Garages, lubrication bays and service trucks need a long pressure hose within reach that clears itself off the floor after use. The product is a self-rewinding hose reel for oil, air or water. One person pulls the hose out, has it held at the length wanted, then walks it home while the reel winds it in. There is no power supply.

The reel is bolted to a floor, wall, ceiling or truck, so the installer must be able to reset the direction in which the hose leaves. Seals and hose must be replaceable with hand tools while the frame stays bolted down. It meets oil mist, splashes and knocks.

The maker is a sheet-metal and turning shop with little money for tooling.

| Need | Target or limit |
|---|---|
| Volume | 2,000 a year |
| Hose (given) | 15.2 m of 1/2 in, 19 mm outside, least bend radius 100 mm |
| Working pressure | 172 bar |
| Fluid passage | nowhere less area than a 9 mm hole |
| Pipe threads (given) | 1/2 NPT, female in, male out |
| Mounting (given) | four M12 bolts on 203.2 x 177.8 mm |
| Hose that can be drawn out | at least 12.5 m |
| Holding points | no more than 0.6 m apart |
| Hand pull | at most 130 N, also when starting from rest at full pressure |
| Rewind pull on the last metre | at least 15 N, also after a rest at full pressure |
| Sideways pull at the hose outlet | 300 N |
| Steps of outlet direction | 60 degrees or finer |
| Size as delivered, without the hose end outside | 270 wide, 600 high, 550 mm long |
| Mass with hose | at most 40 kg |
| Factory cost with hose | 230 euros; tooling 20,000 euros in all |

**Design reasoning**

**1. Two pulls that fight each other**

The hand may need 130 N at most, yet the reel must still draw in the last metre with 15 N. Seal drag and friction in the drive count against both, so drum radius, drive torque and seal diameter must be settled together. The frame's worst load is the 300 N sideways pull, high up at the outlet.

**2. Three layers of hose, and none left at the end**

The hose lies in three layers, up to five rows wide at 20 mm pitch, between flanges 100 mm apart. Its centre runs at radii of 165, 184 and 203 mm. Full travel is 12.5 turns and 14.1 m.

- On the same barrel, two layers would need seven rows, 40 mm more width: 277 mm, over the limit.
- A barrel at the hose's 100 mm least bend would need about 18 turns, which overtaxes the drive below.
- Two dead wraps to hold the hose's end would leave 14.1 - 2 x 1.04 = 12.0 m. Instead the barrel empties, and two rubber-lined clips on the far disc take the pull.

**3. A spring inside the barrel**

With no power supply, a flat spiral spring stores the user's pull. The strip is 45 x 1.3 mm and 19.8 m long. Wound tight at 1,400 MPa it gives 1,400 x 45 x 1.3² / 6 = 17.7 N m. It has room for about 19.7 turns: five of preload, 12.5 of work and two spare. The 100 mm barrel would need about 25.

I estimate 8.8 N m with the hose in and 16.7 N m with it out, 15% coil friction, and seal drag of 1.4 N m running or 3.5 N m after a rest.

The spring's cartridge is 50 mm deep and sits in the far disc's dish. Mounted outside the flange it would make the reel 45 mm wider, 282 mm. The spring's reaction runs through arbor, key, solid 25 mm C45 axle and a 17 mm square into the main pedestal.

**4. Two pedestals, one of them adjustable**

A single post would leave the outlet on one arm. Plain 3 mm plate would see 300 x 211 / 155 = 408 MPa where it narrows to 103 mm, beyond S355's 355. Two arms tied by the roller bracket share the load. The narrower far arm then sees about 150 x 104 / 118 = 132 MPa.

The pedestals are 6 mm S355, 152 mm wide. If the main one carried the whole side pull, with the outlet turned to its highest position, its foot would see 300 x 589 / 914 = 193 MPa.

The outboard pedestal has a slotted foot on two studs, so it comes off for a spring change. A bored plate, the steady, centres itself on the swivel stem before it is clamped, so welding errors don't bend the axle.

The drum turns on two 6005 bearings in an aluminium hub.

**5. A latch worked by the hose alone**

The ratchet has two groups of four notches with deep gaps between. In a gap, a spring centres the pawl. Payout tips it one way, and easing back seats a tooth on its nose. A further pull brings the next gap, where the pawl turns over and lets the drum rewind.

If only three notches of a group catch, the widest interval is 150 degrees, or 0.53 m of hose on the outer layer. One notch every half turn would give 0.64 m, too coarse.

At 18 N m the pawl carries 18 / (0.070 x sin 42°) = 384 N. The ratchet is 450 HB wear steel; the pawl is hardened stainless 420.

**6. A small swivel beside a dry axle**

Fluid enters a fixed, nickel-plated stem, leaves through a cross hole into a ring channel, and passes into a brass body that turns with the drum. A fork on the spring case drives the body, so the hose needn't drag it round.

A hollow axle would put the seals on 25 mm instead of 20. Drag grows with the square of diameter, to about 5.5 N m after a rest. The last metre would then get (0.85 x 8.8 - 5.5) / 0.203 = 10 N, too little.

**7. An outlet that can be turned**

Each arm has eight bolt holes for four bolts, giving 45 degree steps; four holes would give 90. Acetal rollers leave a 46 x 29 mm opening. The hose end's hexagon, 25.4 mm over its corners, passes; the 63 mm rubber stop doesn't. A printed aluminium label, 34 x 90 mm, is glued to the bracket's front beside the rollers, where whoever takes the hose sees it in every outlet direction.

The pawl must lie in a gap when the hose is fully out, or the reel locks up. Some outlet directions would break this, so the far disc has a second hose cutout 70 degrees round.

**8. Making 2,000 a year without draw dies**

- Base, arms, guide plates, steady, ratchet, pawl and case cover: laser cut. Arms get shallow pressed ribs; the steady's bore is machined.
- Pedestals, roller bracket and fork: laser cut and bent, with inside radii of at least one thickness.
- Discs and spring case: spun in 1.5 mm DC01, with rounded corners and, on the discs, rolled rims. Draw dies for a 492 mm disc would swallow the tooling money. Discs of 3 mm would add about 5.6 kg and pass 40 kg.
- Axle, hubs, arbor, posts, stem, swivel body, spacer and rollers: turned, with milling or broaching where needed.
- Hose stop: compression moulded, one half used twice.
- Frame and drum sheet: powder coated, with fits and threads masked.

Bought: hose with crimped ends, power spring, bearings, seals, back-up rings, key, clips, edge trim, outlet label, pins and fasteners. The pawl spring is coiled from stainless wire.

**9. Order of assembly**

1. Weld support hub and latch posts to the main pedestal, and pedestal and studs to the base; coat.
2. Fit pawl, near arm, axle and axle nut.
3. Press the bearings into the hub; bolt on discs and ratchet; slide the drum on.
4. Fit spacer and key. Close the spring cartridge, slide it on against the spacer, bolt it to the drum and fit the retaining ring.
5. Fit the outboard pedestal with slack foot nuts, then far arm and roller guide, with the label already on it.
6. Turn the bare drum until the spring is tight, let it back two turns and block it. Lead the hose through guide and cutout, and tighten its union on the loose swivel body. Lay the body in the fork and screw the stem through it into the axle.
7. Prop the drum level; fit and tighten the steady, then the foot nuts. Clamp the hose to the empty drum.
8. Free the drum and let the spring draw the hose in. Fit the stop; test latch, return and tightness.

**10. Check against the brief**

- Volume: not shown. No process needs draw dies, but 2,000 reels take 6,000 spinnings a year, and the shop's hours for them have to be worked out.
- Hose: met for length and size. The loop at the swivel is laid at 100 mm, with nothing in hand, and a sharp sideways pull over the 22 mm rollers can bend the hose tighter. The label at the outlet asks for a pull in line with it, and for a kinked hose to be changed. That doesn't keep the bend limit: the outlet needs guides curved to suit 100 mm, which aren't drawn yet.
- 172 bar: to be tested. The swivel body's side walls average 40 MPa.
- Passage: met. The smallest bore is 10 mm; the ring channel gives at least 88 mm² over its two ways.
- Pipe threads and mounting pattern: met, 1/2 NPT female in the stem and male on the hose end, and 12.7 mm openings for M12 on 203.2 x 177.8 mm.
- Drawn-out length: met, 14.1 m, or about 13.9 m from the second cutout.
- Holding points: met, 0.53 m at worst, or 0.57 m with the larger barrel that the hand pull needs.
- Hand pull: missed at one point. Moving, it is an estimated 57 to 125 N. Starting from rest with the hose nearly all out takes (1.15 x 16.7 + 3.5) / 0.165 = 138 N. The barrel must carry its first layer at 180 mm radius. That saves almost a turn, so the spring can be let back three turns instead of two, to about 16.2 N m, which makes the pull (1.15 x 16.2 + 3.5) / 0.180 = 123 N; with friction only estimated, this must be measured after a rest at full pressure. The last metre keeps about 18 N after a rest, but arms, cutouts, hose clamps and latch gaps must be set out afresh.
- Rewind pull: to be tested; about 30 N running and 20 N after a rest.
- Side pull: to be tested; the sums for the two arms and the pedestal stay below 55% of yield.
- Outlet steps: met, 45 degrees in seven positions. Changing it means unbolting the arms and axle nut, and four positions need the hose moved to the second cutout.
- Size: met, 237 x 539 x 492 mm; the larger barrel adds 15 mm to the height.
- Mass: met, about 35 kg.
- Seals and hose changed on site: met. The stem's 35 mm collar passes the pedestal's 39 mm hole. The union's nut can't be reached in place, so body and hose come out together. With the hose out the pawl lies in a gap, so the drum must first be blocked against the spring.
- Cost: not costed. Laser cutting, spinning, shared disc tooling and standard bought parts serve it. Quotes must settle both the 230 euros and the 20,000 euros of tooling before release.
- Fluids and surroundings: open. NBR suits oil, air and water, but the hose maker must confirm the hose for air at 172 bar; corrosion, splashes and knocks need tests.

There is no rewind brake. The hose must be walked home; let go, it can shift its stop. Its steel end can also hit someone, so the label at the outlet also tells the user to hold the hose until the stop is home, and to check the stop after a loose return. A label doesn't remove the hazard: either a rewind brake is added, or the buyer must be asked whether walking the hose home is protection enough.

The model below doesn't have the larger barrel or the curved outlet guides yet. Both hold up its release, and the barrel also alters the spinning tools.

design.py (build123d, millimetres) builds the pieces and their assembly, and ends with product, the parts list, where each made piece names the folder of its shop programs. Part 1 of 2:

FILE: design.py
"""Spring-return hose reel on two pedestals: 15.2 m of 1/2 in hose, 172 bar."""
from math import atan2, cos, degrees, hypot, pi, radians, sin, sqrt, tan

from build123d import *


# Frame
PLATE, SHEET = 6, 3
BASE_L, BASE_W = 228.6, 203.2
MOUNT_L, MOUNT_W, MOUNT_D = 203.2, 177.8, 12.7  # 8 x 7 in pattern for M12 or 7/16 in bolts
AXLE_Z = 285
POST_W, POST_Y, POST_BEND, KNEE = 152.4, 95, 10, 22  # POST_Y: the pedestals' outer faces; KNEE: the 45 degree facet above the foot
INSIDE_Y, ARM_Y = POST_Y - PLATE, POST_Y + SHEET
FOOT, STUD_X, STUD_Y, STUD_L, STUD_SLOT = 58, 50, 55, 20, 10  # the slots pass the studs' weld collars, 9 across
SQUARE, SQUARE_X, DIAMOND_X, DIAMOND_ROUND, SQUARE_DROP = 8.5, -25.4, 19, 9.5, 93.5
M5_HOLE, M6_HOLE, M8_HOLE, M6 = 5.5, 6.6, 9, 6
TOOTHED_T, WASHER_T, THICK_T = 0.7, 1.6, 3

# Guide arms and roller bracket; heights count from the axle
INDEX_R, INDEX_HOLE = 63.5, 8.5  # unbolted, the guide turns in steps of 45 degrees: 2 forward, 4 back
NEAR_ARM_W, FAR_ARM_W, ARM_R, ARM_BLEND, ARM_ANGLE, ARM_FRONT = 103, 86, 93.5, 45, 135, -237
RIB_FROM, RIB_TO, RIB_OFFSET, RIB_H, RIB_R = 45, 255, 21, 1.5, 22
GUIDE_X, GUIDE_Z, GUIDE_H, GUIDE_DEPTH, GUIDE_CORNER, GUIDE_DIP, GUIDE_DIP_W = -241, 203.4, 102, 76, 32, 3, 160
GUIDE_BOLT_X, GUIDE_BOLT_Z, GUIDE_BOLT_STEP = -192.5, 191.5, 31
GUIDE_BOLTS = [(GUIDE_BOLT_X, GUIDE_BOLT_Z)] + [(GUIDE_BOLT_X - GUIDE_BOLT_STEP, GUIDE_BOLT_Z + s * GUIDE_BOLT_STEP) for s in (1, -1)]
ROLLER_D, PIN_D, GAP_W, GAP_H, ROLLER_PLAY = 22, 5, 46, 29, 1
LONG_PIN, SHORT_PIN = 55, 40
NEST_W, NEST_H, NEST_SCREW_W, NEST_SCREW_H = 110, 88, 90, 68
LABEL_W, LABEL_H, LABEL_T, LABEL_AT = 34, 90, 0.5, 70  # LABEL_AT: its middle, on the bracket's flat front beside the guide screws
ROLLER_X, ROLLER_Y, ROLLER_Z = GUIDE_X + SHEET + PIN_D / 2, (GAP_W + ROLLER_D) / 2, (GAP_H + ROLLER_D) / 2

# Drum
DRUM_Y, DRUM_TURN = -8, -13.5  # the plane where the discs meet; the angle of the first case bolt
DISC_T, DISC_R, DISH_R, DISH_DEPTH, DISH_CORNER, DISH_MOUTH = 1.5, 246, 153.5, 50, 3, 8
RING_FROM, RING_CREST, RING_TO, RING_H, RING_BLEND, BEAD_R = 209, 219, 233, 4, 12, 4
CASE_BOLT_R = 143.5
HUB_D, HUB_L, HUB_BOLT_R, HUB_BORE = 78, 47, 31, 42
AXLE_D, BEARING_D, BEARING_W, INNER_RING_D, BEARING_FIT = 25, 47, 12, 32, 0.02  # sealed bearing 6005 in an N7 seat
HUB_Y = DRUM_Y - DISC_T - HUB_L

# Latch
LATCH_T, RATCHET_R, ROOT_R, GAP_R, TEETH, TOOTH_PITCH, RAMP = 5, 56, 50.5, 40, 4, 15, 9  # the teeth are greased
PAWL_R, PAWL_ANGLE, PAWL_NOSE, NOSE_R, PAWL_BOSS, PAWL_TAIL, TAIL_R, EYE_D = 70, -67.5, 26, 2.5, 11, 18, 7.5, 5  # a tooth's back pushes 41 degrees off the trailing pawl's line, and lifts it
PIVOT_D, PIVOT_POST, PIVOT_SPIGOT, PAWL_PLAY, POST_D, POST_NECK = 12, 18, 10, 0.4, 8, 5
E_CLIP_GROOVE, E_CLIP_D, E_CLIP_T = 9, 18.5, 1.1  # DIN 6799
SPRING_D, SPRING_WIRE, SPRING_FITTED, SPRING_FREE = 10, 0.9, 38, 28  # from the pawl's tail to the post
SPRING_R, SPRING_REACH = PAWL_R + PAWL_TAIL + TAIL_R, TAIL_R - EYE_D / 2 + POST_NECK  # the hooks reach so much further, into the eye and round the neck
LATCH_Y, E_CLIP_AT = HUB_Y - LATCH_T / 2, HUB_Y + INSIDE_Y + PAWL_PLAY

# Spring cartridge
CASE_T, CASE_R, CASE_DEPTH, CASE_FLANGE_R, CASE_CORNER, CASE_BORE = 1.5, 131, 47, 151.5, 3, 40
# 19.8 m of strip, preset so that wound tight every coil bears the same 1400 MPa (17.7 N m); free, each has lost 1/96 of curvature.
# Two turns back, with the hose out, it gives 16.7 N m at 1315 MPa, and with the hose in 8.8 N m. Less 15% of coil friction
# and the swivel's drag, that draws the last metre in with 30 N; the hand pulls 57 to 125 N.
STRIP_W, STRIP_T, COILS, PACK_PITCH = 45, 1.3, 37, 1.4
OPENED = 1 / 185  # the curvature that the open coils have lost against their tight wind, with the hose in
HOOK_R, HOOK_LEG, NOTCH_W, NOTCH_AT = 6.75, 4, 10, 8.3
ARBOR_D, JOURNAL_D, JOURNAL_L, SLOT_W, SLOT_FLOOR, LIP_R = 54, 38, 3.5, 2, 14, 6
KEY_W, KEY_H, KEY_L, KEY_SEAT, KEY_TOP, KEYWAY_W = 8, 7, 20, 4, 15.8, 8.08  # DIN 6885, sliding in the arbor
COVER_NUT = 5.2
COVER_Y = DRUM_Y + DISC_T + COVER_NUT
SPRING_Y = COVER_Y + CASE_T + CASE_DEPTH / 2
ARBOR_L = STRIP_W + 2 * JOURNAL_L
SPACER_D, SPACER_BORE, SPACER_L = INNER_RING_D - 1, AXLE_D + 0.2, SPRING_Y - ARBOR_L / 2 - HUB_Y - HUB_L
LIP_X = ARBOR_D / 2 - LIP_R
INNER_COIL, OUTER_COIL = LIP_X + HOOK_R, CASE_R - 1 - STRIP_T / 2
CASE_Y = COVER_Y + 2 * CASE_T + CASE_DEPTH

# Axle; its places are y values
AXLE_FRONT, AXLE_THREAD, AXLE_PITCH, AXLE_NUT_AF, AXLE_NUT_H = -121, 16, 1.5, 24, 16  # the nut is tightened to 100 N m
AXLE_WASHER_D, AXLE_WASHER_T = 30, 3
AXLE_BACK, AXLE_SQUARE, SQUARE_CORNER, AXLE_TAP, AXLE_TAP_PITCH, AXLE_TAP_L, RELIEF = 54, 17, 1.5, 14, 1.5, 24, 3
AXLE_CENTRE, AXLE_DRILL = AXLE_TAP + 1, (AXLE_TAP - AXLE_TAP_PITCH, AXLE_TAP_L + 5)
CLIP_T, CLIP_BACK, CLIP_LUG, CLIP_GROOVE_D, CLIP_GROOVE_W = 1.2, 3, 4.4, 23.9, 1.3  # DIN 471 for 25
END_FLOAT, KEY_Y = 0.4, 12
CLIP_Y = SPRING_Y + ARBOR_L / 2 + END_FLOAT
SUPPORT_D, SUPPORT_NOSE = 45, 8

# Swivel; its places count from the axle's end
NPT_D, NPT_MOUTH, NPT_PITCH, NPT_L, NPT_DRILL, NPT_DEPTH = 21.34, 21.22, 1.814, 14, 18.26, 20  # 1/2-14 NPT, ASME B1.20.1; 23/32 in drill
INLET_D = NPT_MOUTH - NPT_L / 16  # the inlet is cut to its taper of 1 in 16, and drawn plain at its small end
FLARE_D, FLARE_PITCH, FLARE_L, FLARE_ANGLE, FLARE_TIP, NOSE_D, NOSE_L = 19.05, 1.588, 19, 37, 10.8, 16.3, 6.4  # SAE J514 flare, 3/4-16 UNF, for the hose's union
FLARE_CONE = (NOSE_D - FLARE_TIP) / 2 / tan(radians(FLARE_ANGLE))
STEM_L, STEM_HEAD, STEM_AF, STEM_HEX_L, STEM_STUD, STEM_BORE = 62, 32, 27, 12, 21, 10
BODY_BORE, BODY_FLOAT, BODY_L, BODY_W, BODY_TAIL, CHANNEL_D, CHANNEL_W = 20, 0.4, 32, 40, 34, 28, 11
STEM_D, PORT_FACE = BODY_BORE - 0.08, BODY_W / 2 + FLARE_L
LEAD_IN, LEAD_FLARE = 1.5, 0.5  # at the stem's nose and at its waist, which keeps the cross hole's edges off the seals
SEAL_CORD, SEAL_DEPTH, SEAL_FROM, SEAL_ROOM, BACKUP_T = 1.8, 1.6, 9.5, 2.4, 1.4  # 90 Shore, squeezed 11%: 1.4 N m of drag at 172 bar, 3.5 after a rest
SEAL_FLOOR, SEAL_GROOVE = STEM_D + 2 * SEAL_DEPTH, SEAL_ROOM + BACKUP_T
PORT_AT = BODY_FLOAT + BODY_L / 2
PORT_Y, STEM_DRILLED = AXLE_BACK + PORT_AT, STEM_L - PORT_AT + STEM_BORE / 2
FORK_GAP, FORK_H, FORK_W, FORK_R = BODY_W + 3, 26, 25, 35
STEADY_D, STEADY_BORE, STEADY_BOLT_R, STEADY_FLOAT = 72, STEM_HEAD + 0.1, 27, 1.5
COLLAR_D, COLLAR_END = 35, POST_Y - AXLE_BACK  # the steady stops against the stem's collar, which holds the outboard pedestal clear of the turning body
STEM_HOLE = COLLAR_D + 2 * STEADY_FLOAT + 1

# Hose
HOSE_D, HOSE_BORE, HOSE_BEND = 19, 12.7, 100
ROW_PITCH, LAYER_STEP, CROSSOVER = 20, 19.3, 45
FIRST_LAYER = GUIDE_Z - 2 * LAYER_STEP
ENTRY, PORT_ANGLE, LEAD_R, LEAD_FROM, CLAMP_ANGLES = -45, 90, 194, 195, (203, 215)
CUTOUT_W, CUTOUT_ARC, CUTOUT_DEPTH, TRIM_T, TRIM_LEG = 28, 36, 11, 1, 5  # passes the hose end
CUTOUT_TURNS, CLAMP_TURNS = (0, -70), (0, -48)  # the hose takes the second with the guide 1 or 2 steps forward, or 2 or 3 back, so that it still ends with the pawl in a gap
CLAMP_R, CLAMP_T, CLAMP_W, CLAMP_LINER, CLAMP_BOLT, CLAMP_FOOT, CLAMP_KNEE = 9, 1, 15, 1.5, 20, 27, 1.5  # DIN 3016-1, 18 x 15
END_THREAD, END_HEX, END_AF, END_NECK, END_COLLAR, END_SLEEVE, END_BORE = 15, 8, 22, 5, 8, 30, 10
END_L = END_THREAD + END_HEX + END_NECK + END_COLLAR + END_SLEEVE
UNION_SEAT, UNION_NUT = 21, 23
CRIMPS, CRIMP_DEPTH = 8, 0.6
STOP_D, STOP_L, STOP_DOME, STOP_BOLT_X, STOP_BOLT_Y, STOP_SEAT, STOP_ROLL = 63, 38, 10, 18, 16, 13, 12
STOP_BORE, STOP_GAP, STOP_HOLE, STOP_POCKET = HOSE_D - 1.5, 0.5, 8.2, 13.1  # 90 Shore; 600 N on each screw grips the hose with 1.7 kN
STOP_X = ROLLER_X - ROLLER_D / 2
DROOP_R, DROOP, TAIL_STRAIGHT = 250, 7, 56
STROKE = 14100  # the length that can be pulled out; it ends with the pawl in a gap

UP = (Align.CENTER, Align.CENTER, Align.MIN)


def polar(r, angle, z=0):
    return Vector(r * cos(radians(angle)), r * sin(radians(angle)), z)


def near(y, at=(0, 0), turn=0):
    """A place across the axle, with its z toward the post side."""
    x, z = tuple(at)[:2]
    return Location((x, y, AXLE_Z + z), (90, 0, turn))


def far(y, at=(0, 0), turn=0):
    """The same, with its z toward the swivel side."""
    return near(y, at, turn) * Rot(180, 0, 0)


def turned(outline):
    """A round piece from its half section (r, z)."""
    with BuildPart() as part:
        with BuildSketch(Plane.XZ):
            Polygon(*outline, align=None)
        revolve(axis=Axis.Z)
    return part.part


def drilled(d, depth):
    """A blind hole down from z = 0, with the drill's point."""
    return turned([(0, 0), (0, -depth - 0.3 * d), (d / 2, -depth), (d / 2, 0)])


def spun(mandrel, thickness):
    """A shell on the outside of a mandrel's profile."""
    with BuildPart() as part:
        with BuildSketch(Plane.XZ):
            add(Face(min((mandrel.offset_2d(thickness, side=side) for side in (Side.LEFT, Side.RIGHT)), key=lambda wall: wall.bounding_box().min.Y)))
        revolve(axis=Axis.Z)
    return part.part


# ---------------------------------------------------------------- frame
STUDS = [(s * STUD_X, STUD_Y) for s in (1, -1)]
ARM_BOLTS, HUB_BOLTS = ([polar(r, a) for a in range(45, 360, 90)] for r in (INDEX_R, HUB_BOLT_R))
CASE_BOLTS = [polar(CASE_BOLT_R, a) for a in range(0, 360, 90)]
STEADY_BOLTS = [polar(STEADY_BOLT_R, a) for a in range(90, 360, 120)]
PIVOT = polar(PAWL_R, PAWL_ANGLE)


def base_outline():
    with BuildSketch() as outline:
        RectangleRounded(BASE_L, BASE_W, 2)
        for side in (1, -1):
            with Locations((MOUNT_L / 2, side * MOUNT_W / 2)):
                Circle(MOUNT_D / 2, mode=Mode.SUBTRACT)
            with Locations((-BASE_L / 2, side * MOUNT_W / 2)):
                SlotCenterToCenter(BASE_L - MOUNT_L, MOUNT_D, mode=Mode.SUBTRACT)
    return outline.sketch


def make_base():
    with BuildPart() as part:
        extrude(base_outline(), PLATE)
    return part.part


def pedestal():
    """Origin on the axle at the inner face; z points outward, the foot inward."""
    drop = AXLE_Z - PLATE
    with BuildPart() as part:
        with BuildSketch(Plane.YZ):
            with BuildLine():
                outside = FilletPolyline((0, PLATE), (KNEE - drop, PLATE), (-drop, PLATE - KNEE), (-drop, PLATE - FOOT), radius=POST_BEND + PLATE)
                offset(outside, PLATE, side=Side.LEFT)
            make_face()
        extrude(amount=POST_W / 2, both=True)
        Cylinder(POST_W / 2, PLATE, align=UP)
    return part.part


def main_openings():
    with BuildSketch() as holes:
        RectangleRounded(AXLE_SQUARE + 0.3, AXLE_SQUARE + 0.3, SQUARE_CORNER)  # takes the spring's torque from the axle
        with Locations(*ARM_BOLTS):
            Circle(M8_HOLE / 2)
        with Locations((SQUARE_X, -SQUARE_DROP), Location((DIAMOND_X, -SQUARE_DROP), 45)):
            RectangleRounded(SQUARE, SQUARE, 1)
        with Locations((DIAMOND_X, -SQUARE_DROP)):
            Circle(DIAMOND_ROUND / 2)
        with Locations(PIVOT):
            Circle(PIVOT_SPIGOT / 2 + 0.15)  # locates the pawl's post
    return holes.sketch


def make_main_pedestal():
    with BuildPart() as part:
        add(pedestal())
        extrude(main_openings(), PLATE, dir=(0, 0, 1), mode=Mode.SUBTRACT)
    return part.part


def foot_slots():
    """Origin in the middle of the foot's edge."""
    with BuildSketch() as slots:
        with GridLocations(2 * STUD_X, 0, 2, 1):
            SlotCenterPoint((0, 0), (0, STUD_Y + 2 + FOOT - POST_Y), STUD_SLOT)
    return slots.sketch


def make_outboard_pedestal():
    with BuildPart() as part:
        add(pedestal())
        Hole(STEM_HOLE / 2)
        with Locations(*ARM_BOLTS, *STEADY_BOLTS):
            Hole(M6 / 2)  # tapped, since the hose end sweeps close behind
        with BuildSketch(Plane.XZ.offset(AXLE_Z - PLATE)):
            with Locations((0, PLATE - FOOT)):
                add(foot_slots())
        extrude(amount=-PLATE, mode=Mode.SUBTRACT)
    return part.part


def steady_outline(bore=STEADY_BORE):
    with BuildSketch() as outline:
        Circle(STEADY_D / 2)
        Circle(bore / 2, mode=Mode.SUBTRACT)
        with Locations(*STEADY_BOLTS):
            Circle(M6 / 2 + STEADY_FLOAT, mode=Mode.SUBTRACT)
    return outline.sketch


def make_steady():  # the outboard support: it centres itself on the stem before its screws are tightened
    with BuildPart() as part:
        extrude(steady_outline(), PLATE)
    return part.part


def support_outline():
    length, bore, nose = HUB_Y + INSIDE_Y, AXLE_D / 2 + 0.15, SPACER_D / 2
    return [(bore, 0), (SUPPORT_D / 2, 0), (SUPPORT_D / 2, length - SUPPORT_NOSE - 1), (SUPPORT_D / 2 - 1, length - SUPPORT_NOSE),
            (nose, length - SUPPORT_NOSE), (nose, length), (bore, length)]


def make_support_hub():
    return turned(support_outline())


def arm_outline(width, centre_hole, index_hole):
    top, bottom, edge = GUIDE_Z + GUIDE_H / 2, GUIDE_Z - GUIDE_H / 2, width / sqrt(2)
    with BuildSketch() as outline:
        Circle(ARM_R)
        with Locations((POST_W / 2, -POST_W / 2)):
            Rectangle(2 * ARM_R, 2 * ARM_R, align=(Align.MAX, Align.MIN), mode=Mode.INTERSECT)
        Polygon((edge / 2, edge / 2), (edge - top, top), (ARM_FRONT, top), (ARM_FRONT, bottom), (-edge - bottom, bottom), (-edge / 2, -edge / 2), align=None)
        fillet([v for v in outline.vertices() if abs(Vector(v).length - ARM_R) < 0.01 and v.Y > v.X + ARM_R], ARM_BLEND)
        fillet(outline.vertices().sort_by_distance((edge - top, top, 0))[0], GUIDE_CORNER)
        fillet(outline.vertices().group_by(Axis.X)[0], 1.5)
        Circle(centre_hole / 2, mode=Mode.SUBTRACT)
        with PolarLocations(INDEX_R, 8):
            Circle(index_hole / 2, mode=Mode.SUBTRACT)
        with Locations(*GUIDE_BOLTS):
            Circle(M8_HOLE / 2, mode=Mode.SUBTRACT)
    return outline.sketch


def ribs(face):
    """What two shallow ribs raise above one face of an arm (0 or SHEET)."""
    r = RIB_R - SHEET + face
    with BuildPart() as rib:
        with BuildSketch():
            SlotCenterToCenter(RIB_TO - RIB_FROM, 2 * r)
            split(bisect_by=Plane.XZ)
        revolve(axis=Axis.X)
    with BuildPart() as part:
        with Locations(Rot(0, 0, ARM_ANGLE)), Locations(*[((RIB_FROM + RIB_TO) / 2, s * RIB_OFFSET, SHEET + RIB_H - RIB_R) for s in (1, -1)]):
            add(split(rib.part, Plane.XY.offset(face - SHEET - RIB_H + RIB_R), mode=Mode.PRIVATE))
    return part.part


def arm(*sizes):
    with BuildPart() as part:
        extrude(arm_outline(*sizes), SHEET, dir=(0, 0, 1))
        add(ribs(SHEET))
        add(ribs(0), mode=Mode.SUBTRACT)
    return part.part


NEAR_ARM, FAR_ARM = (NEAR_ARM_W, AXLE_THREAD + 1, INDEX_HOLE), (FAR_ARM_W, STEADY_D + 2 * STEADY_FLOAT + 1, M6 + 1)


def make_near_arm():
    return arm(*NEAR_ARM)


def make_far_arm():  # narrower than the near arm
    return mirror(arm(*FAR_ARM), Plane.XZ)


def roller_window():
    with BuildSketch() as window:
        RectangleRounded(GAP_W, GAP_H + 2 * (ROLLER_D + ROLLER_PLAY), 2)
        RectangleRounded(GAP_W + 2 * (ROLLER_D + ROLLER_PLAY), GAP_H, 2)
        with GridLocations(NEST_SCREW_W, NEST_SCREW_H, 2, 2):
            Circle(M5_HOLE / 2)
    return window.sketch


def web_openings():
    with BuildSketch() as openings:
        with BuildLine():
            dip = SagittaArc((-GUIDE_DIP_W / 2, GUIDE_H / 2), (GUIDE_DIP_W / 2, GUIDE_H / 2), -GUIDE_DIP)
            Line(dip @ 0, dip @ 1)
        make_face()
    return [openings.sketch, roller_window()]


def make_roller_bracket():
    """Origin in the middle of the web's front; x runs across the reel, z toward the drum."""
    with BuildPart() as part:
        with BuildSketch(Plane.XZ) as plan:
            Rectangle(2 * POST_Y, GUIDE_DEPTH, align=(Align.CENTER, Align.MIN))
            fillet(plan.vertices().group_by(Axis.Y)[0], 2 * SHEET)
            with Locations((0, SHEET)):
                RectangleRounded(2 * (POST_Y - SHEET), 2 * GUIDE_DEPTH, SHEET, align=(Align.CENTER, Align.MIN), mode=Mode.SUBTRACT)
        extrude(amount=GUIDE_H / 2, both=True)
        fillet(part.edges().filter_by(Axis.X).group_by(Axis.Z)[-1], GUIDE_CORNER)
        with BuildSketch():
            add(web_openings())
        extrude(amount=SHEET, dir=(0, 0, 1), mode=Mode.SUBTRACT)
        with Locations(*[Location((0, z - GUIDE_Z, x - GUIDE_X), (0, 90, 0)) for x, z in GUIDE_BOLTS]):
            Cylinder(M8_HOLE / 2, 2 * POST_Y, mode=Mode.SUBTRACT)
    return part.part


def make_sub_plate():
    with BuildPart() as part:
        with BuildSketch():
            RectangleRounded(NEST_W, NEST_H, 6)
            add(roller_window(), mode=Mode.SUBTRACT)
        extrude(amount=SHEET)
    return part.part


def make_guide_plate():  # its notches take the rollers' pins
    with BuildPart() as part:
        with BuildSketch():
            RectangleRounded(NEST_W, NEST_H, 6)
            add(roller_window(), mode=Mode.SUBTRACT)
            with GridLocations(0, 2 * ROLLER_Z, 1, 2):
                RectangleRounded(LONG_PIN + 1, PIN_D + 0.4, 0.5, mode=Mode.SUBTRACT)
            with GridLocations(2 * ROLLER_Y, 0, 2, 1):
                RectangleRounded(PIN_D + 0.4, SHORT_PIN + 1, 0.5, mode=Mode.SUBTRACT)
        extrude(amount=PIN_D)
    return part.part


def roller(gap):
    with BuildPart() as part:
        Cylinder(ROLLER_D / 2, gap - ROLLER_PLAY)
        chamfer(part.edges().filter_by(GeomType.CIRCLE), 1)
        Hole(PIN_D / 2 + 0.1)
    return part.part


def make_long_roller():
    return roller(GAP_W)


def make_short_roller():
    return roller(GAP_H)

def make_outlet_label():
    with BuildPart() as part:
        with BuildSketch():
            RectangleRounded(LABEL_W, LABEL_H, 2)
        extrude(amount=LABEL_T)
    return part.part


# ---------------------------------------------------------------- axle and drum
def axle_outline():
    r, t, shoulder, groove = AXLE_D / 2 - 0.005, AXLE_THREAD / 2, 0.5 - POST_Y, CLIP_Y + CLIP_GROOVE_W
    return [(0, AXLE_FRONT), (t - 1.2, AXLE_FRONT), (t, AXLE_FRONT + 1.2), (t, shoulder - RELIEF), (t - 1.2, shoulder - RELIEF), (t - 1.2, shoulder),
            (r - 0.5, shoulder), (r, shoulder + 0.5), (r, CLIP_Y), (CLIP_GROOVE_D / 2, CLIP_Y), (CLIP_GROOVE_D / 2, groove), (r, groove),
            (r, AXLE_BACK - 0.8), (r - 0.8, AXLE_BACK), (0, AXLE_BACK)]

def make_axle():
    with BuildPart() as part:
        add(turned(axle_outline()))
        with Locations((0, 0, AXLE_BACK)):  # M14 x 1.5 for the swivel
            CounterSinkHole(AXLE_TAP / 2, AXLE_CENTRE / 2, AXLE_TAP_L, 60)
            add(drilled(*AXLE_DRILL), mode=Mode.SUBTRACT)
        with BuildSketch(Plane.XY.offset(-INSIDE_Y)):
            Circle(AXLE_D)
            RectangleRounded(AXLE_SQUARE, AXLE_SQUARE, SQUARE_CORNER, mode=Mode.SUBTRACT)
        extrude(amount=-PLATE, mode=Mode.SUBTRACT)
        with BuildSketch(Plane.YZ.offset(AXLE_D / 2 - KEY_SEAT)):
            with Locations((0, KEY_Y)):
                SlotOverall(KEY_L, KEY_W, rotation=90)
        extrude(amount=KEY_SEAT, mode=Mode.SUBTRACT)
    return part.part


def hub_outline():
    r, seat, bore = HUB_D / 2, (BEARING_D - BEARING_FIT) / 2, HUB_BORE / 2
    half = [(bore, BEARING_W), (seat, BEARING_W), (seat, 0.5), (seat + 0.5, 0), (r - 0.5, 0), (r, 0.5)]
    return half + [(x, HUB_L - z) for x, z in reversed(half)]


def make_bearing_hub():  # ratchet and discs shut the bearings in
    with BuildPart() as part:
        add(turned(hub_outline()))
        with Locations(*HUB_BOLTS):
            Hole(M6_HOLE / 2)
    return part.part


def disc_mandrel():
    """The dish's inside, the flange with its ring rib, and the rolled rim."""
    face, curl = DISH_DEPTH + DISC_T, BEAD_R - DISC_T
    with BuildLine() as line:
        FilletPolyline((HUB_BORE / 2, DISC_T), (DISH_R, DISC_T), (DISH_R, face), (RING_FROM, face), (RING_CREST, face + RING_H), (RING_TO, face), (DISC_R - BEAD_R, face),
                       radius=[DISH_CORNER, DISH_MOUTH, RING_BLEND, RING_BLEND, RING_BLEND])
        CenterArc((DISC_R - BEAD_R, face + curl), curl, -90, 240)
    return line.wire()


def make_near_disc():
    with BuildPart() as part:
        add(spun(disc_mandrel(), DISC_T))
        with Locations(*CASE_BOLTS, *HUB_BOLTS):
            Hole(M6_HOLE / 2)
    return part.part


CLAMP_HOLES = [polar(LEAD_R - CLAMP_BOLT, DRUM_TURN + turn - a) for turn in CLAMP_TURNS for a in CLAMP_ANGLES]


def cutout(width=CUTOUT_W):
    with BuildLine() as middle:
        CenterArc((0, 0), FIRST_LAYER, DRUM_TURN - ENTRY + (CROSSOVER - CUTOUT_ARC) / 2, CUTOUT_ARC)
    with BuildSketch() as slot:
        SlotArc(middle.edge(), width)
    return slot.sketch


def make_far_disc():  # cutouts and clamp holes
    with BuildPart() as part:
        add(make_near_disc())
        with BuildSketch(Plane.XY.offset(DISH_DEPTH - CUTOUT_DEPTH)):
            add([cutout().rotate(Axis.Z, turn) for turn in CUTOUT_TURNS])
        extrude(amount=2 * CUTOUT_DEPTH, dir=(0, 0, 1), mode=Mode.SUBTRACT)
        with Locations(*CLAMP_HOLES):
            Hole(M6_HOLE / 2)
    return part.part


def make_edge_trim():
    """A rubber channel on a cutout's edge."""
    r, z = DISH_R + DISC_T / 2, DISH_DEPTH + DISC_T / 2
    with BuildPart() as part:
        with BuildSketch(Plane.XZ):
            with BuildLine():
                FilletPolyline((r, 0), (r, z), (RING_FROM, z), radius=DISH_MOUTH - DISC_T / 2)
            trace(line_width=DISC_T + 2 * TRIM_T)
        revolve(axis=Axis.Z)
        for beyond, mode in ((TRIM_LEG, Mode.INTERSECT), (-TRIM_T, Mode.SUBTRACT)):
            with BuildSketch(Plane.XY.offset(DISH_DEPTH - CUTOUT_DEPTH - beyond)):
                add(cutout(CUTOUT_W + 2 * beyond))
            extrude(amount=DISH_DEPTH, dir=(0, 0, 1), mode=mode)
        add(make_far_disc(), mode=Mode.SUBTRACT)
    return part.part


def make_spacer():
    with BuildPart() as part:
        Cylinder(SPACER_D / 2, SPACER_L, align=UP)
        Hole(SPACER_BORE / 2)
    return part.part


# ---------------------------------------------------------------- latch
def make_ratchet():  # two groups of four notches, with gaps where the pawl turns over
    span = TEETH * TOOTH_PITCH
    with BuildPart() as part:
        with BuildSketch() as plan:
            Circle(GAP_R)
            start = -span / 2 - 2
            notches = [polar(r, start + k * TOOTH_PITCH) for k in range(1, TEETH + 1) for r in (ROOT_R, RATCHET_R)]
            with PolarLocations(0, 2, 90):
                Polygon((0, 0), polar(GAP_R, start - RAMP), polar(RATCHET_R, start), *notches, polar(RATCHET_R, -start), polar(GAP_R, RAMP - start), align=None)
            fillet([v for v in plan.vertices() if Vector(v).length > GAP_R + 1], 1)
            Circle(HUB_BORE / 2, mode=Mode.SUBTRACT)
            with PolarLocations(HUB_BOLT_R, 4):
                Circle(M6_HOLE / 2, mode=Mode.SUBTRACT)
        extrude(amount=LATCH_T)
    return part.part


def make_pawl():  # a slim finger toward -x, so that it drops between the teeth
    with BuildPart() as part:
        with BuildSketch() as plan:
            Circle(PAWL_BOSS)
            SlotCenterPoint((-PAWL_NOSE / 2, 0), (0, 0), 2 * NOSE_R)
            SlotCenterPoint((PAWL_TAIL / 2, 0), (0, 0), 2 * TAIL_R)
            fillet([v for v in plan.vertices() if abs(Vector(v).length - PAWL_BOSS) < 0.01], 3)
            Circle((PIVOT_D + PAWL_PLAY) / 2, mode=Mode.SUBTRACT)
            with Locations((PAWL_TAIL, 0)):
                Circle(EYE_D / 2, mode=Mode.SUBTRACT)
        extrude(amount=LATCH_T)
    return part.part


def pivot_outline():
    spigot, r, j, g = PIVOT_SPIGOT / 2, PIVOT_POST / 2, PIVOT_D / 2, E_CLIP_GROOVE / 2
    shoulder, lip = E_CLIP_AT - LATCH_T - 2 * PAWL_PLAY, E_CLIP_AT + E_CLIP_T + 0.1
    return [(0, 1 - PLATE), (spigot, 1 - PLATE), (spigot, 0), (r, 0), (r, shoulder), (j, shoulder), (j, E_CLIP_AT), (g, E_CLIP_AT), (g, lip), (j, lip),
            (j, lip + 2), (j - 0.5, lip + 2.5), (0, lip + 2.5)]


def make_pawl_post():  # its journal is masked and greased
    return turned(pivot_outline())


def post_outline():
    r, neck, low, high = POST_D / 2, POST_NECK / 2, *(LATCH_Y + INSIDE_Y + s * (SPRING_D / 2 + 0.2) for s in (-1, 1))
    return [(0, 0), (r, 0), (r, low), (neck, low), (neck, high), (r, high), (r, high + 2), (r - 0.5, high + 2.5), (0, high + 2.5)]


def make_spring_post():
    return turned(post_outline())


def make_pawl_spring():  # its hooks, through the pawl's eye and round the post's neck, are left off
    with BuildPart() as part:
        Cylinder(SPRING_D / 2, SPRING_FITTED, align=UP)
        Hole(SPRING_D / 2 - SPRING_WIRE)
    return part.part


# ---------------------------------------------------------------- spring cartridge
def case_mandrel():
    with BuildLine() as line:
        FilletPolyline((CASE_BORE / 2, 0), (CASE_R, 0), (CASE_R, CASE_DEPTH), (CASE_FLANGE_R, CASE_DEPTH), radius=[CASE_CORNER, CASE_CORNER + CASE_T])
    return line.wire()


CASE_HOLES = [p.rotate(Axis.Z, DRUM_TURN) for p in CASE_BOLTS]
NOTCH = [(CASE_R, NOTCH_AT), (OUTER_COIL + 1.6 * HOOK_R, NOTCH_AT), (OUTER_COIL + 1.6 * HOOK_R, -HOOK_LEG)]


def make_spring_case():
    with BuildPart() as part:
        add(spun(case_mandrel(), CASE_T))
        with Locations(*CASE_HOLES):
            Hole(M6_HOLE / 2)
        with BuildSketch():  # the spring's outer hook drops through the flange and catches the edge of the wall
            for a, b in zip(NOTCH, NOTCH[1:]):
                SlotCenterPoint((Vector(a) + Vector(b)) / 2, b, NOTCH_W)
        extrude(amount=2 * CASE_DEPTH, both=True, mode=Mode.SUBTRACT)
    return part.part


def make_case_cover():
    with BuildPart() as part:
        Cylinder(CASE_FLANGE_R, CASE_T, align=UP)
        Hole(CASE_BORE / 2)
        with Locations(*CASE_HOLES):
            Hole(M6_HOLE / 2)
    return part.part


def arbor_outline():
    r, j, bore, end = ARBOR_D / 2, JOURNAL_D / 2, AXLE_D / 2 + 0.025, ARBOR_L / 2
    step = end - JOURNAL_L
    return [(bore, -end), (j, -end), (j, -step), (r, -step), (r, step), (j, step), (j, end), (bore, end)]


def make_arbor():
    with BuildPart() as part:
        add(turned(arbor_outline()))
        with BuildSketch():  # a slot with round lips, over which the strip's hook leaves flush
            with Locations((LIP_X, -LIP_R - SLOT_W / 2)):
                Rectangle(ARBOR_D, SLOT_W + 2 * LIP_R, align=(Align.MIN, Align.CENTER))
                with GridLocations(0, SLOT_W + 2 * LIP_R, 1, 2):
                    Circle(LIP_R, mode=Mode.SUBTRACT)
            with Locations((SLOT_FLOOR, -LIP_R)):
                Rectangle(ARBOR_D, SLOT_W, align=(Align.MIN, Align.MAX))
            Rectangle(KEY_TOP, KEYWAY_W, align=(Align.MAX, Align.CENTER))
        extrude(amount=ARBOR_L, both=True, mode=Mode.SUBTRACT)
    return part.part


def tight(length):
    """The strip's radius so far from the arbor, when it is wound tight."""
    return sqrt(INNER_COIL**2 + length * STRIP_T / pi)


def spring_coils():
    """The radius of each half turn: open coils round the arbor, then the pack that lies in the case."""
    radii, inner = [], INNER_COIL
    for left in reversed(range(2 * COILS)):
        outer = min(1 / (1 / tight(pi * (sum(radii) + inner)) - OPENED), OUTER_COIL - PACK_PITCH * left / 2)
        radii.append((inner + outer) / 2)
        inner = outer
    return radii


SPRING_START = (SLOT_FLOOR + 0.5, -HOOK_R, 0)


def make_power_spring():  # as preloaded with the hose wound in
    with BuildPart() as part:
        with BuildLine() as path:
            run = Line(SPRING_START, (LIP_X, -HOOK_R))
            for angle, r in [(90, HOOK_R), *[(180, r) for r in spring_coils()], (-180, HOOK_R)]:
                run = JernArc(run @ 1, run % 1, r, angle)
            Line(run @ 1, run @ 1 + (run % 1) * HOOK_LEG)
        with BuildSketch(Plane.YZ.offset(SPRING_START[0])):
            with Locations((-HOOK_R, 0)):
                Rectangle(STRIP_T, STRIP_W)
        sweep(path=path.wire())
    return part.part


# ---------------------------------------------------------------- swivel
def stem_outline():
    r, s, head, collar, shoulder, waist = STEM_D / 2, AXLE_TAP / 2, STEM_HEAD / 2, COLLAR_D / 2, 2 * PORT_AT, CHANNEL_W / 2
    return [(0, -STEM_STUD), (s - 1.2, -STEM_STUD), (s, 1.2 - STEM_STUD), (s, -RELIEF), (s - 1.3, -RELIEF), (s - 1.3, 0), (r - LEAD_FLARE, 0), (r, LEAD_IN),
            (r, PORT_AT - waist - LEAD_IN), (r - LEAD_FLARE, PORT_AT - waist), (r - LEAD_FLARE, PORT_AT + waist), (r, PORT_AT + waist + LEAD_IN),
            (r, shoulder), (collar - 0.5, shoulder), (collar, shoulder + 0.5), (collar, COLLAR_END), (head, COLLAR_END), (head, STEM_L - 1), (head - 1, STEM_L), (0, STEM_L)]


def make_swivel_stem():  # with the steady off, it unscrews through the pedestal and frees the body, for a change of seals or hose
    with BuildPart() as part:
        add(turned(stem_outline()))
        with BuildSketch(Plane.XY.offset(STEM_L)):
            Circle(STEM_HEAD)
            RegularPolygon(STEM_AF / 2, 6, major_radius=False, mode=Mode.SUBTRACT)
        extrude(amount=-STEM_HEX_L, mode=Mode.SUBTRACT)
        with Locations((0, 0, STEM_L)):
            Hole(INLET_D / 2, NPT_L)  # inlet, 1/2 NPT female
            add([drilled(NPT_DRILL, NPT_DEPTH), drilled(STEM_BORE, STEM_DRILLED)], mode=Mode.SUBTRACT)
        with Locations(Location((0, 0, PORT_AT), (0, 90, 0))):
            Hole(END_BORE / 2)
    return part.part


def flare_outline():
    r, nose, crest, face = FLARE_D / 2, NOSE_D / 2, PORT_FACE - NOSE_L, BODY_W / 2
    return [(0, PORT_FACE), (FLARE_TIP / 2, PORT_FACE), (nose, PORT_FACE - FLARE_CONE), (nose, crest), (r, crest - r + nose),
            (r, face + RELIEF), (nose, face + RELIEF), (nose, face), (0, face)]


def make_swivel_body():  # its nose points along +x, its tail lies in the fork
    with BuildPart() as part:
        with BuildSketch(Plane.YZ.offset(-BODY_TAIL)):
            RectangleRounded(BODY_W, BODY_L, 1)
        extrude(amount=BODY_TAIL + BODY_W / 2)
        add(turned(flare_outline()), rotation=(0, 90, 0))
        Hole(BODY_BORE / 2)
        Cylinder(CHANNEL_D / 2, CHANNEL_W, mode=Mode.SUBTRACT)
        with Locations(*[(0, 0, s * (SEAL_FROM + SEAL_GROOVE / 2)) for s in (1, -1)]):
            Cylinder(SEAL_FLOOR / 2, SEAL_GROOVE, mode=Mode.SUBTRACT)
        with Locations(Location((PORT_FACE, 0, 0), (0, 90, 0))):
            Hole(END_BORE / 2, PORT_FACE)
    return part.part


def make_swivel_fork():  # on the spring case; it turns the swivel's body, so that the hose doesn't have to
    with BuildPart() as part:
        with BuildSketch(Plane.XZ) as section:
            Rectangle(FORK_GAP + 2 * SHEET, FORK_H, align=(Align.CENTER, Align.MIN))
            fillet(section.vertices().group_by(Axis.Y)[0], 2 * SHEET)
            with Locations((0, SHEET)):
                RectangleRounded(FORK_GAP, 2 * FORK_H, SHEET, align=(Align.CENTER, Align.MIN), mode=Mode.SUBTRACT)
        extrude(amount=FORK_W / 2, both=True)
        fillet(part.edges().filter_by(Axis.X).group_by(Axis.Z)[-1], SHEET)
    return part.part


# ---------------------------------------------------------------- hose
LEAD_START, PORT_HEIGHT = PORT_FACE + UNION_SEAT + END_SLEEVE, DRUM_Y - PORT_Y


def hose_stations():
    """(radius, angle, height) from the swivel's loop through the clamps, the cutout and three layers to the top of the drum."""
    outside = -DISH_DEPTH - DISC_T - CLAMP_T - CLAMP_LINER - CLAMP_R
    stations = [(HOSE_BEND + hypot(LEAD_START, HOSE_BEND), PORT_ANGLE + degrees(atan2(HOSE_BEND, LEAD_START)) - 360, PORT_HEIGHT),
                (LEAD_R, LEAD_FROM - 360, outside), (LEAD_R, CLAMP_ANGLES[1] + 4 - 360, outside), (FIRST_LAYER, ENTRY - CROSSOVER, outside)]
    angle = ENTRY
    for layer, rows in enumerate(((-2, -1, 0, 1, 2), (2, 1, 0, -1, -2), (-2, -1, 0))):
        for k, row in enumerate(rows):
            climbs = (k == 0 and layer > 0) or k == 4
            run = 360 - CROSSOVER * (2 if climbs else 1)
            stations += [(FIRST_LAYER + layer * LAYER_STEP, angle + run * s / 2, row * ROW_PITCH) for s in range(3)]
            angle += run + CROSSOVER
    return stations


def hose_along(path):
    with BuildPart() as part:
        with BuildSketch(Plane(path @ 0, z_dir=path % 0)):
            Circle(HOSE_D / 2)
            Circle(HOSE_BORE / 2, mode=Mode.SUBTRACT)
        sweep(path=path)
    return part.part


def make_hose_coil():  # the wound length
    with BuildLine() as path:
        p, t = Line(polar(LEAD_START - END_SLEEVE, PORT_ANGLE, PORT_HEIGHT), polar(LEAD_START, PORT_ANGLE, PORT_HEIGHT)) @ 1, polar(1, PORT_ANGLE)
        for r, angle, z in hose_stations():  # two tangent arcs to each station
            q, u = polar(r, angle, z), polar(1, angle + 90)
            along, bend = (q - p).dot(t + u), 2 - 2 * t.dot(u)
            lead = (sqrt(along**2 + bend * (q - p).length ** 2) - along) / bend
            first = TangentArc(p, (p + q + (t - u) * lead) / 2, tangent=t)
            TangentArc(first @ 1, q, tangent=first % 1)
            p, t = q, u
    return hose_along(path.wire())


def tail_path():
    with BuildLine() as path:
        span = Line((0, 0), (STOP_X - STOP_L, 0))
        droop = JernArc(span @ 1, span % 1, DROOP_R, DROOP)
        Line(droop @ 1, droop @ 1 + (droop % 1) * (TAIL_STRAIGHT + END_SLEEVE))
    return path.wire()


def make_hose_tail():  # the same hose, from the top of the drum outward
    return hose_along(tail_path())


def crimp_end(nose, nut):
    """A crimped hose fitting with the given nose and hexagon; the hose bottoms at z = 0."""
    sleeve, collar, neck = HOSE_D / 2 + 1.7, HOSE_D / 2 + 2.7, HOSE_D / 2 - 1
    with BuildPart() as part:
        add(turned([(END_BORE / 2, -END_SLEEVE), (HOSE_BORE / 2, -END_SLEEVE), (HOSE_BORE / 2, 0), (HOSE_D / 2, 0), (HOSE_D / 2, -END_SLEEVE), (sleeve, -END_SLEEVE), (sleeve, 0),
                    (collar, 1.5), (collar, END_COLLAR - 2), (neck, END_COLLAR), (neck, END_COLLAR + END_NECK), *nose]))
        with Locations((0, 0, END_COLLAR + END_NECK)):
            add(nut)
        with PolarLocations(sleeve, CRIMPS):  # the flats that the crimping dies leave
            Box(2 * CRIMP_DEPTH, sleeve, END_SLEEVE, align=(Align.CENTER, Align.CENTER, Align.MAX), mode=Mode.SUBTRACT)
    return part.part


def make_hose_end():  # 1/2 NPT male, its taper
    r, tip = NPT_D / 2, END_L - END_SLEEVE
    return crimp_end([(r, tip - END_THREAD), (r, tip - 1.5), (r - 1.5, tip), (END_BORE / 2, tip)], hexagon(END_AF, END_HEX, END_BORE))


def make_hose_union():  # its swivel nut draws a 37 degree seat onto the swivel's nose
    r, mouth = FLARE_D / 2 + 0.5, UNION_SEAT + FLARE_CONE
    seat = [(r, END_COLLAR + END_NECK + 1), (r, mouth), (NOSE_D / 2, mouth), (FLARE_TIP / 2, UNION_SEAT), (END_BORE / 2, UNION_SEAT)]
    return crimp_end(seat, hexagon(END_AF, UNION_NUT, FLARE_D))


def make_hose_clamp():
    """Rubber-lined P-clip round a hose along y."""
    r, upper = CLAMP_R + CLAMP_LINER + CLAMP_T / 2, 1.5 * CLAMP_T + 0.1
    with BuildPart() as part:
        with BuildSketch(Plane.XZ):
            with BuildLine():
                foot = Line((-CLAMP_FOOT, CLAMP_T / 2), (0, CLAMP_T / 2))
                loop = JernArc(foot @ 1, foot % 1, r, 270)
                FilletPolyline(loop @ 1, (-r, upper), (-CLAMP_FOOT, upper), radius=CLAMP_KNEE + CLAMP_T / 2)
            trace(line_width=CLAMP_T)
            with Locations(loop.arc_center):
                Circle(r)
                Circle(CLAMP_R, mode=Mode.SUBTRACT)
        extrude(amount=CLAMP_W / 2, both=True)
        with Locations((-CLAMP_BOLT, 0)):
            Hole(M6_HOLE / 2)
    return part.part

def make_stop_half():
    """The hose runs along x from the flat end; one pocket takes a screw's head, the other holds a plain nut."""
    r = STOP_D / 2
    with BuildPart() as part:
        with BuildSketch() as half:
            with BuildLine():
                Polyline((STOP_L, STOP_BORE / 2 + 2), (STOP_L, STOP_BORE / 2), (0, STOP_BORE / 2), (0, r), (STOP_L - STOP_DOME, r))
                SagittaArc((STOP_L - STOP_DOME, r), (STOP_L, STOP_BORE / 2 + 2), 1.5)
            make_face()
            fillet(half.vertices().group_by(Axis.Y)[-1], 2)
        revolve(axis=Axis.X)
        split(bisect_by=Plane.XY.offset(STOP_GAP))
        with Locations((STOP_BOLT_X, STOP_BOLT_Y), (STOP_BOLT_X, -STOP_BOLT_Y)):
            Hole(STOP_HOLE / 2)
        with BuildSketch(Plane.XY.offset(STOP_SEAT)):
            with Locations((STOP_BOLT_X, STOP_BOLT_Y)):
                Circle(STOP_POCKET / 2)
            with Locations((STOP_BOLT_X, -STOP_BOLT_Y)):
                RegularPolygon(STOP_POCKET / 2, 6, major_radius=False, rotation=30)
        extrude(amount=r, mode=Mode.SUBTRACT)
    return part.part

# ---------------------------------------------------------------- standard parts
def hexagon(flats, height, bore=0):
    r, c = flats / sqrt(3), flats / sqrt(3) - flats / 2
    with BuildPart() as part:
        with BuildSketch():
            RegularPolygon(r, 6)
        extrude(amount=height)
        add(turned([(bore / 2, 0), (r - c, 0), (r + c, 1.6 * c), (r + c, height - 1.6 * c), (r - c, height), (bore / 2, height)]), mode=Mode.INTERSECT)
    return part.part


HEX = {5: (8, 4.7, 6.2, 3.5), 6: (10, 5.2, 7, 4), 8: (13, 6.8, 9.2, 5.3), AXLE_THREAD: (AXLE_NUT_AF, 11, AXLE_NUT_H, 0)}  # flats, nut, lock nut, head


def shank(d, length):
    return turned([(0, 0), (0, -length), (d / 2 - 0.6, -length), (d / 2, 0.6 - length), (d / 2, 0)])


def make_bolt(d, length):
    return hexagon(HEX[d][0], HEX[d][3]) + shank(d, length)


def make_socket_screw(d, length, head):
    with BuildPart() as part:
        add([turned([(0, 0), *head, (0, head[-1][1])]), shank(d, length)])
        with BuildSketch(Plane.XY.offset(head[-1][1])):
            RegularPolygon(0.35 * d, 6)
        extrude(amount=-0.35 * d, mode=Mode.SUBTRACT)
    return part.part


def make_nut(d):
    return hexagon(HEX[d][0], HEX[d][1], d)


def make_lock_nut(d):
    flats, nut, top, _ = HEX[d]
    return make_nut(d) + turned([(d / 2, nut), (0.47 * flats, nut), (0.4 * flats, top), (d / 2, top)])


def make_ring(bore, outside, height):
    return turned([(bore / 2, 0), (outside / 2, 0), (outside / 2, height), (bore / 2, height)])


def make_toothed_washer():
    with BuildPart() as part:
        add(make_ring(6.4, 13, TOOTHED_T))
        with PolarLocations(6.5, 10):
            Box(3, 1.6, 2 * TOOTHED_T, mode=Mode.SUBTRACT)
    return part.part


def make_back_up_ring():
    with BuildPart() as part:
        add(make_ring(STEM_D, SEAL_FLOOR, BACKUP_T))
        with Locations(Location((STEM_D / 2, 0, BACKUP_T / 2), (30, 0, 0))):
            Box(STEM_D / 2, STEM_D / 2, 0.2, mode=Mode.SUBTRACT)
    return part.part


def make_circlip():
    r = CLIP_GROOVE_D / 2
    with BuildPart() as part:
        with BuildSketch():
            with Locations((0, -CLIP_BACK / 4)):
                Circle(r + 0.75 * CLIP_BACK)
            with PolarLocations(r + CLIP_LUG / 2 - 0.1, 2, 78, 24, endpoint=True):
                Circle(CLIP_LUG / 2 + 0.1)
                Circle(1, mode=Mode.SUBTRACT)
            Circle(r, mode=Mode.SUBTRACT)
            Rectangle(2, AXLE_D, align=(Align.CENTER, Align.MIN), mode=Mode.SUBTRACT)
        extrude(amount=CLIP_T)
    return part.part


def make_e_clip():
    with BuildPart() as part:
        add(make_ring(E_CLIP_GROOVE, E_CLIP_D, E_CLIP_T))
        Box(E_CLIP_D, 0.85 * E_CLIP_GROOVE, 3 * E_CLIP_T, align=(Align.MIN, Align.CENTER, Align.CENTER), mode=Mode.SUBTRACT)
    return part.part


def make_key():
    with BuildPart() as part:
        with BuildSketch(Plane.YZ.offset(AXLE_D / 2 - KEY_SEAT)):
            SlotOverall(KEY_L, KEY_W, rotation=90)
        extrude(amount=KEY_H)
    return part.part


def make_pin(length):
    return turned([(0, 0), (PIN_D / 2 - 0.5, 0), (PIN_D / 2, 0.5), (PIN_D / 2, length - 0.5), (PIN_D / 2 - 0.5, length), (0, length)])


if __name__ == "__main__":
    m8x16, m8x20, m6x12, m6x14, m6x20, m6x65 = make_bolt(8, 16), make_bolt(8, 20), make_bolt(6, 12), make_bolt(6, 14), make_bolt(6, 20), make_bolt(6, 65)
    m5_button = make_socket_screw(5, 20, [(4.75, 0), (4.75, 0.4), (4, 1.5), (2.1, 2.75)])
    m6_button = make_socket_screw(6, 16, [(5.25, 0), (5.25, 0.5), (4.5, 1.7), (2.5, 3.3)])
    m8_cap = make_socket_screw(8, 35, [(6.5, 0), (6.5, 7.2), (5.8, 8)])
    m5_lock, m6_lock, m8_lock, m6_nut, m8_nut = make_lock_nut(5), make_lock_nut(6), make_lock_nut(8), make_nut(6), make_nut(8)
    inner, outer = make_ring(AXLE_D, INNER_RING_D, BEARING_W), make_ring(INNER_RING_D + 0.2, BEARING_D, BEARING_W)
    toothed, seal, backup = make_toothed_washer(), Torus((BODY_BORE + SEAL_CORD) / 2, SEAL_CORD / 2), make_back_up_ring()
    long_roller, short_roller, long_pin, short_pin = make_long_roller(), make_short_roller(), make_pin(LONG_PIN), make_pin(SHORT_PIN)
    stud, m8_washer, thick_washer = shank(8, STUD_L), make_ring(8.4, 16, WASHER_T), make_ring(6.4, 17, THICK_T)
    clamp, trim, stop_half = make_hose_clamp(), make_edge_trim(), make_stop_half()

    case_bolts, hub_bolts = ([p.rotate(Axis.Z, DRUM_TURN) for p in bolts] for bolts in (CASE_BOLTS, HUB_BOLTS))
    bearings = (HUB_Y, HUB_Y + HUB_L - BEARING_W)
    flange_y = DRUM_Y + DISH_DEPTH + DISC_T
    guide = Location((GUIDE_X, 0, AXLE_Z + GUIDE_Z), (90, 90, 0))
    nest_screws = [guide * p for p in GridLocations(NEST_SCREW_W, NEST_SCREW_H, 2, 2)]
    long_rollers = [guide * Location((0, s * ROLLER_Z, ROLLER_X - GUIDE_X), (0, 90, 0)) for s in (1, -1)]
    short_rollers = [guide * Location((s * ROLLER_Y, 0, ROLLER_X - GUIDE_X), (90, 0, 0)) for s in (1, -1)]
    clamps = [far(flange_y, polar(LEAD_R, a), a) for a in CLAMP_ANGLES]
    tail = near(DRUM_Y, (0, GUIDE_Z))
    outlet = tail * Location(tail_path() @ 1, (0, 0, DROOP)) * Rot(0, -90, 0)
    stop = tail * Location((STOP_X, 0, 0), (STOP_ROLL, 0, 180))
    halves = [stop, stop * Rot(180, 0, 0)]
    cartridge = near(SPRING_Y, turn=180)
    port = near(PORT_Y, turn=PORT_ANGLE)

    assembly = Compound(children=[
        Location() * make_base(),  # Base-1
        near(-INSIDE_Y) * make_main_pedestal(),  # Main pedestal-1
        far(INSIDE_Y, turn=180) * make_outboard_pedestal(),  # Outboard pedestal-1
        far(-INSIDE_Y) * make_support_hub(),  # Support hub-1
        far(-INSIDE_Y, polar(SPRING_R + SPRING_FITTED + POST_NECK / 2, PAWL_ANGLE)) * make_spring_post(),  # Spring post-1
        near(-POST_Y) * make_near_arm(),  # Near arm-1
        far(POST_Y) * make_far_arm(),  # Far arm-1
        *[far(-INSIDE_Y, p) * m8x20 for p in ARM_BOLTS],  # Arm bolt
        *[near(-ARM_Y, p, 30) * m8_lock for p in ARM_BOLTS],  # Arm nut
        *[far(ARM_Y, p) * toothed for p in ARM_BOLTS],  # Far arm washer
        *[far(ARM_Y + TOOTHED_T, p) * m6x12 for p in ARM_BOLTS],  # Far arm bolt
        *[Location((x, y, PLATE), (180, 0, 0)) * stud for x, y in STUDS],  # Foot stud
        *[Location((x, y, 2 * PLATE)) * m8_washer for x, y in STUDS],  # Foot washer
        *[Location((x, y, 2 * PLATE + WASHER_T)) * m8_lock for x, y in STUDS],  # Foot nut
        guide * make_roller_bracket(),  # Roller bracket-1
        guide * Pos(LABEL_AT, 0, -LABEL_T) * make_outlet_label(),  # Outlet label-1
        *[side(s * ARM_Y, p) * m8x16 for side, s in ((near, -1), (far, 1)) for p in GUIDE_BOLTS],  # Bracket bolt
        *[side(s * (POST_Y - SHEET), p, 30) * m8_lock for side, s in ((far, -1), (near, 1)) for p in GUIDE_BOLTS],  # Bracket nut
        guide * Pos(0, 0, SHEET) * make_guide_plate(),  # Guide plate-1
        guide * Pos(0, 0, SHEET + PIN_D) * make_sub_plate(),  # Sub-plate-1
        *[p * Rot(180, 0, 0) * m5_button for p in nest_screws],  # Guide screw
        *[p * Pos(0, 0, 2 * SHEET + PIN_D) * m5_lock for p in nest_screws],  # Guide nut
        *[p * long_roller for p in long_rollers],  # Long roller
        *[p * short_roller for p in short_rollers],  # Short roller
        *[p * Pos(0, 0, -LONG_PIN / 2) * long_pin for p in long_rollers],  # Long pin
        *[p * Pos(0, 0, -SHORT_PIN / 2) * short_pin for p in short_rollers],  # Short pin
        far(0) * make_axle(),  # Axle-1
        near(-ARM_Y) * make_ring(AXLE_THREAD + 1, AXLE_WASHER_D, AXLE_WASHER_T),  # Axle washer-1
        near(-ARM_Y - AXLE_WASHER_T, turn=30) * make_lock_nut(AXLE_THREAD),  # Axle nut-1
        *[far(y) * inner for y in bearings],  # Bearing inner ring
        *[far(y) * outer for y in bearings],  # Bearing outer ring
        far(HUB_Y, turn=DRUM_TURN) * make_bearing_hub(),  # Bearing hub-1
        near(DRUM_Y, turn=DRUM_TURN) * make_near_disc(),  # Near disc-1
        far(DRUM_Y, turn=DRUM_TURN) * make_far_disc(),  # Far disc-1
        *[far(DRUM_Y, turn=DRUM_TURN - turn) * trim for turn in CUTOUT_TURNS],  # Edge trim
        near(HUB_Y, turn=DRUM_TURN - 45) * make_ratchet(),  # Ratchet-1
        *[far(DRUM_Y + DISC_T, p) * m6x65 for p in hub_bolts],  # Hub bolt
        *[near(HUB_Y - LATCH_T, p) * m6_lock for p in hub_bolts],  # Hub nut
        far(-INSIDE_Y, PIVOT) * make_pawl_post(),  # Pawl post-1
        near(HUB_Y, PIVOT, PAWL_ANGLE) * make_pawl(),  # Pawl-1
        far(E_CLIP_AT - INSIDE_Y, PIVOT) * make_e_clip(),  # Pawl clip-1
        near(LATCH_Y, polar(SPRING_R, PAWL_ANGLE), PAWL_ANGLE) * Rot(0, 90, 0) * make_pawl_spring(),  # Pawl spring-1
        far(HUB_Y + HUB_L) * make_spacer(),  # Spacer-1
        far(KEY_Y) * make_key(),  # Key-1
        cartridge * make_arbor(),  # Arbor-1
        cartridge * make_power_spring(),  # Power spring-1
        cartridge * Pos(0, 0, -CASE_DEPTH / 2) * make_spring_case(),  # Spring case-1
        cartridge * Pos(0, 0, CASE_DEPTH / 2) * make_case_cover(),  # Case cover-1
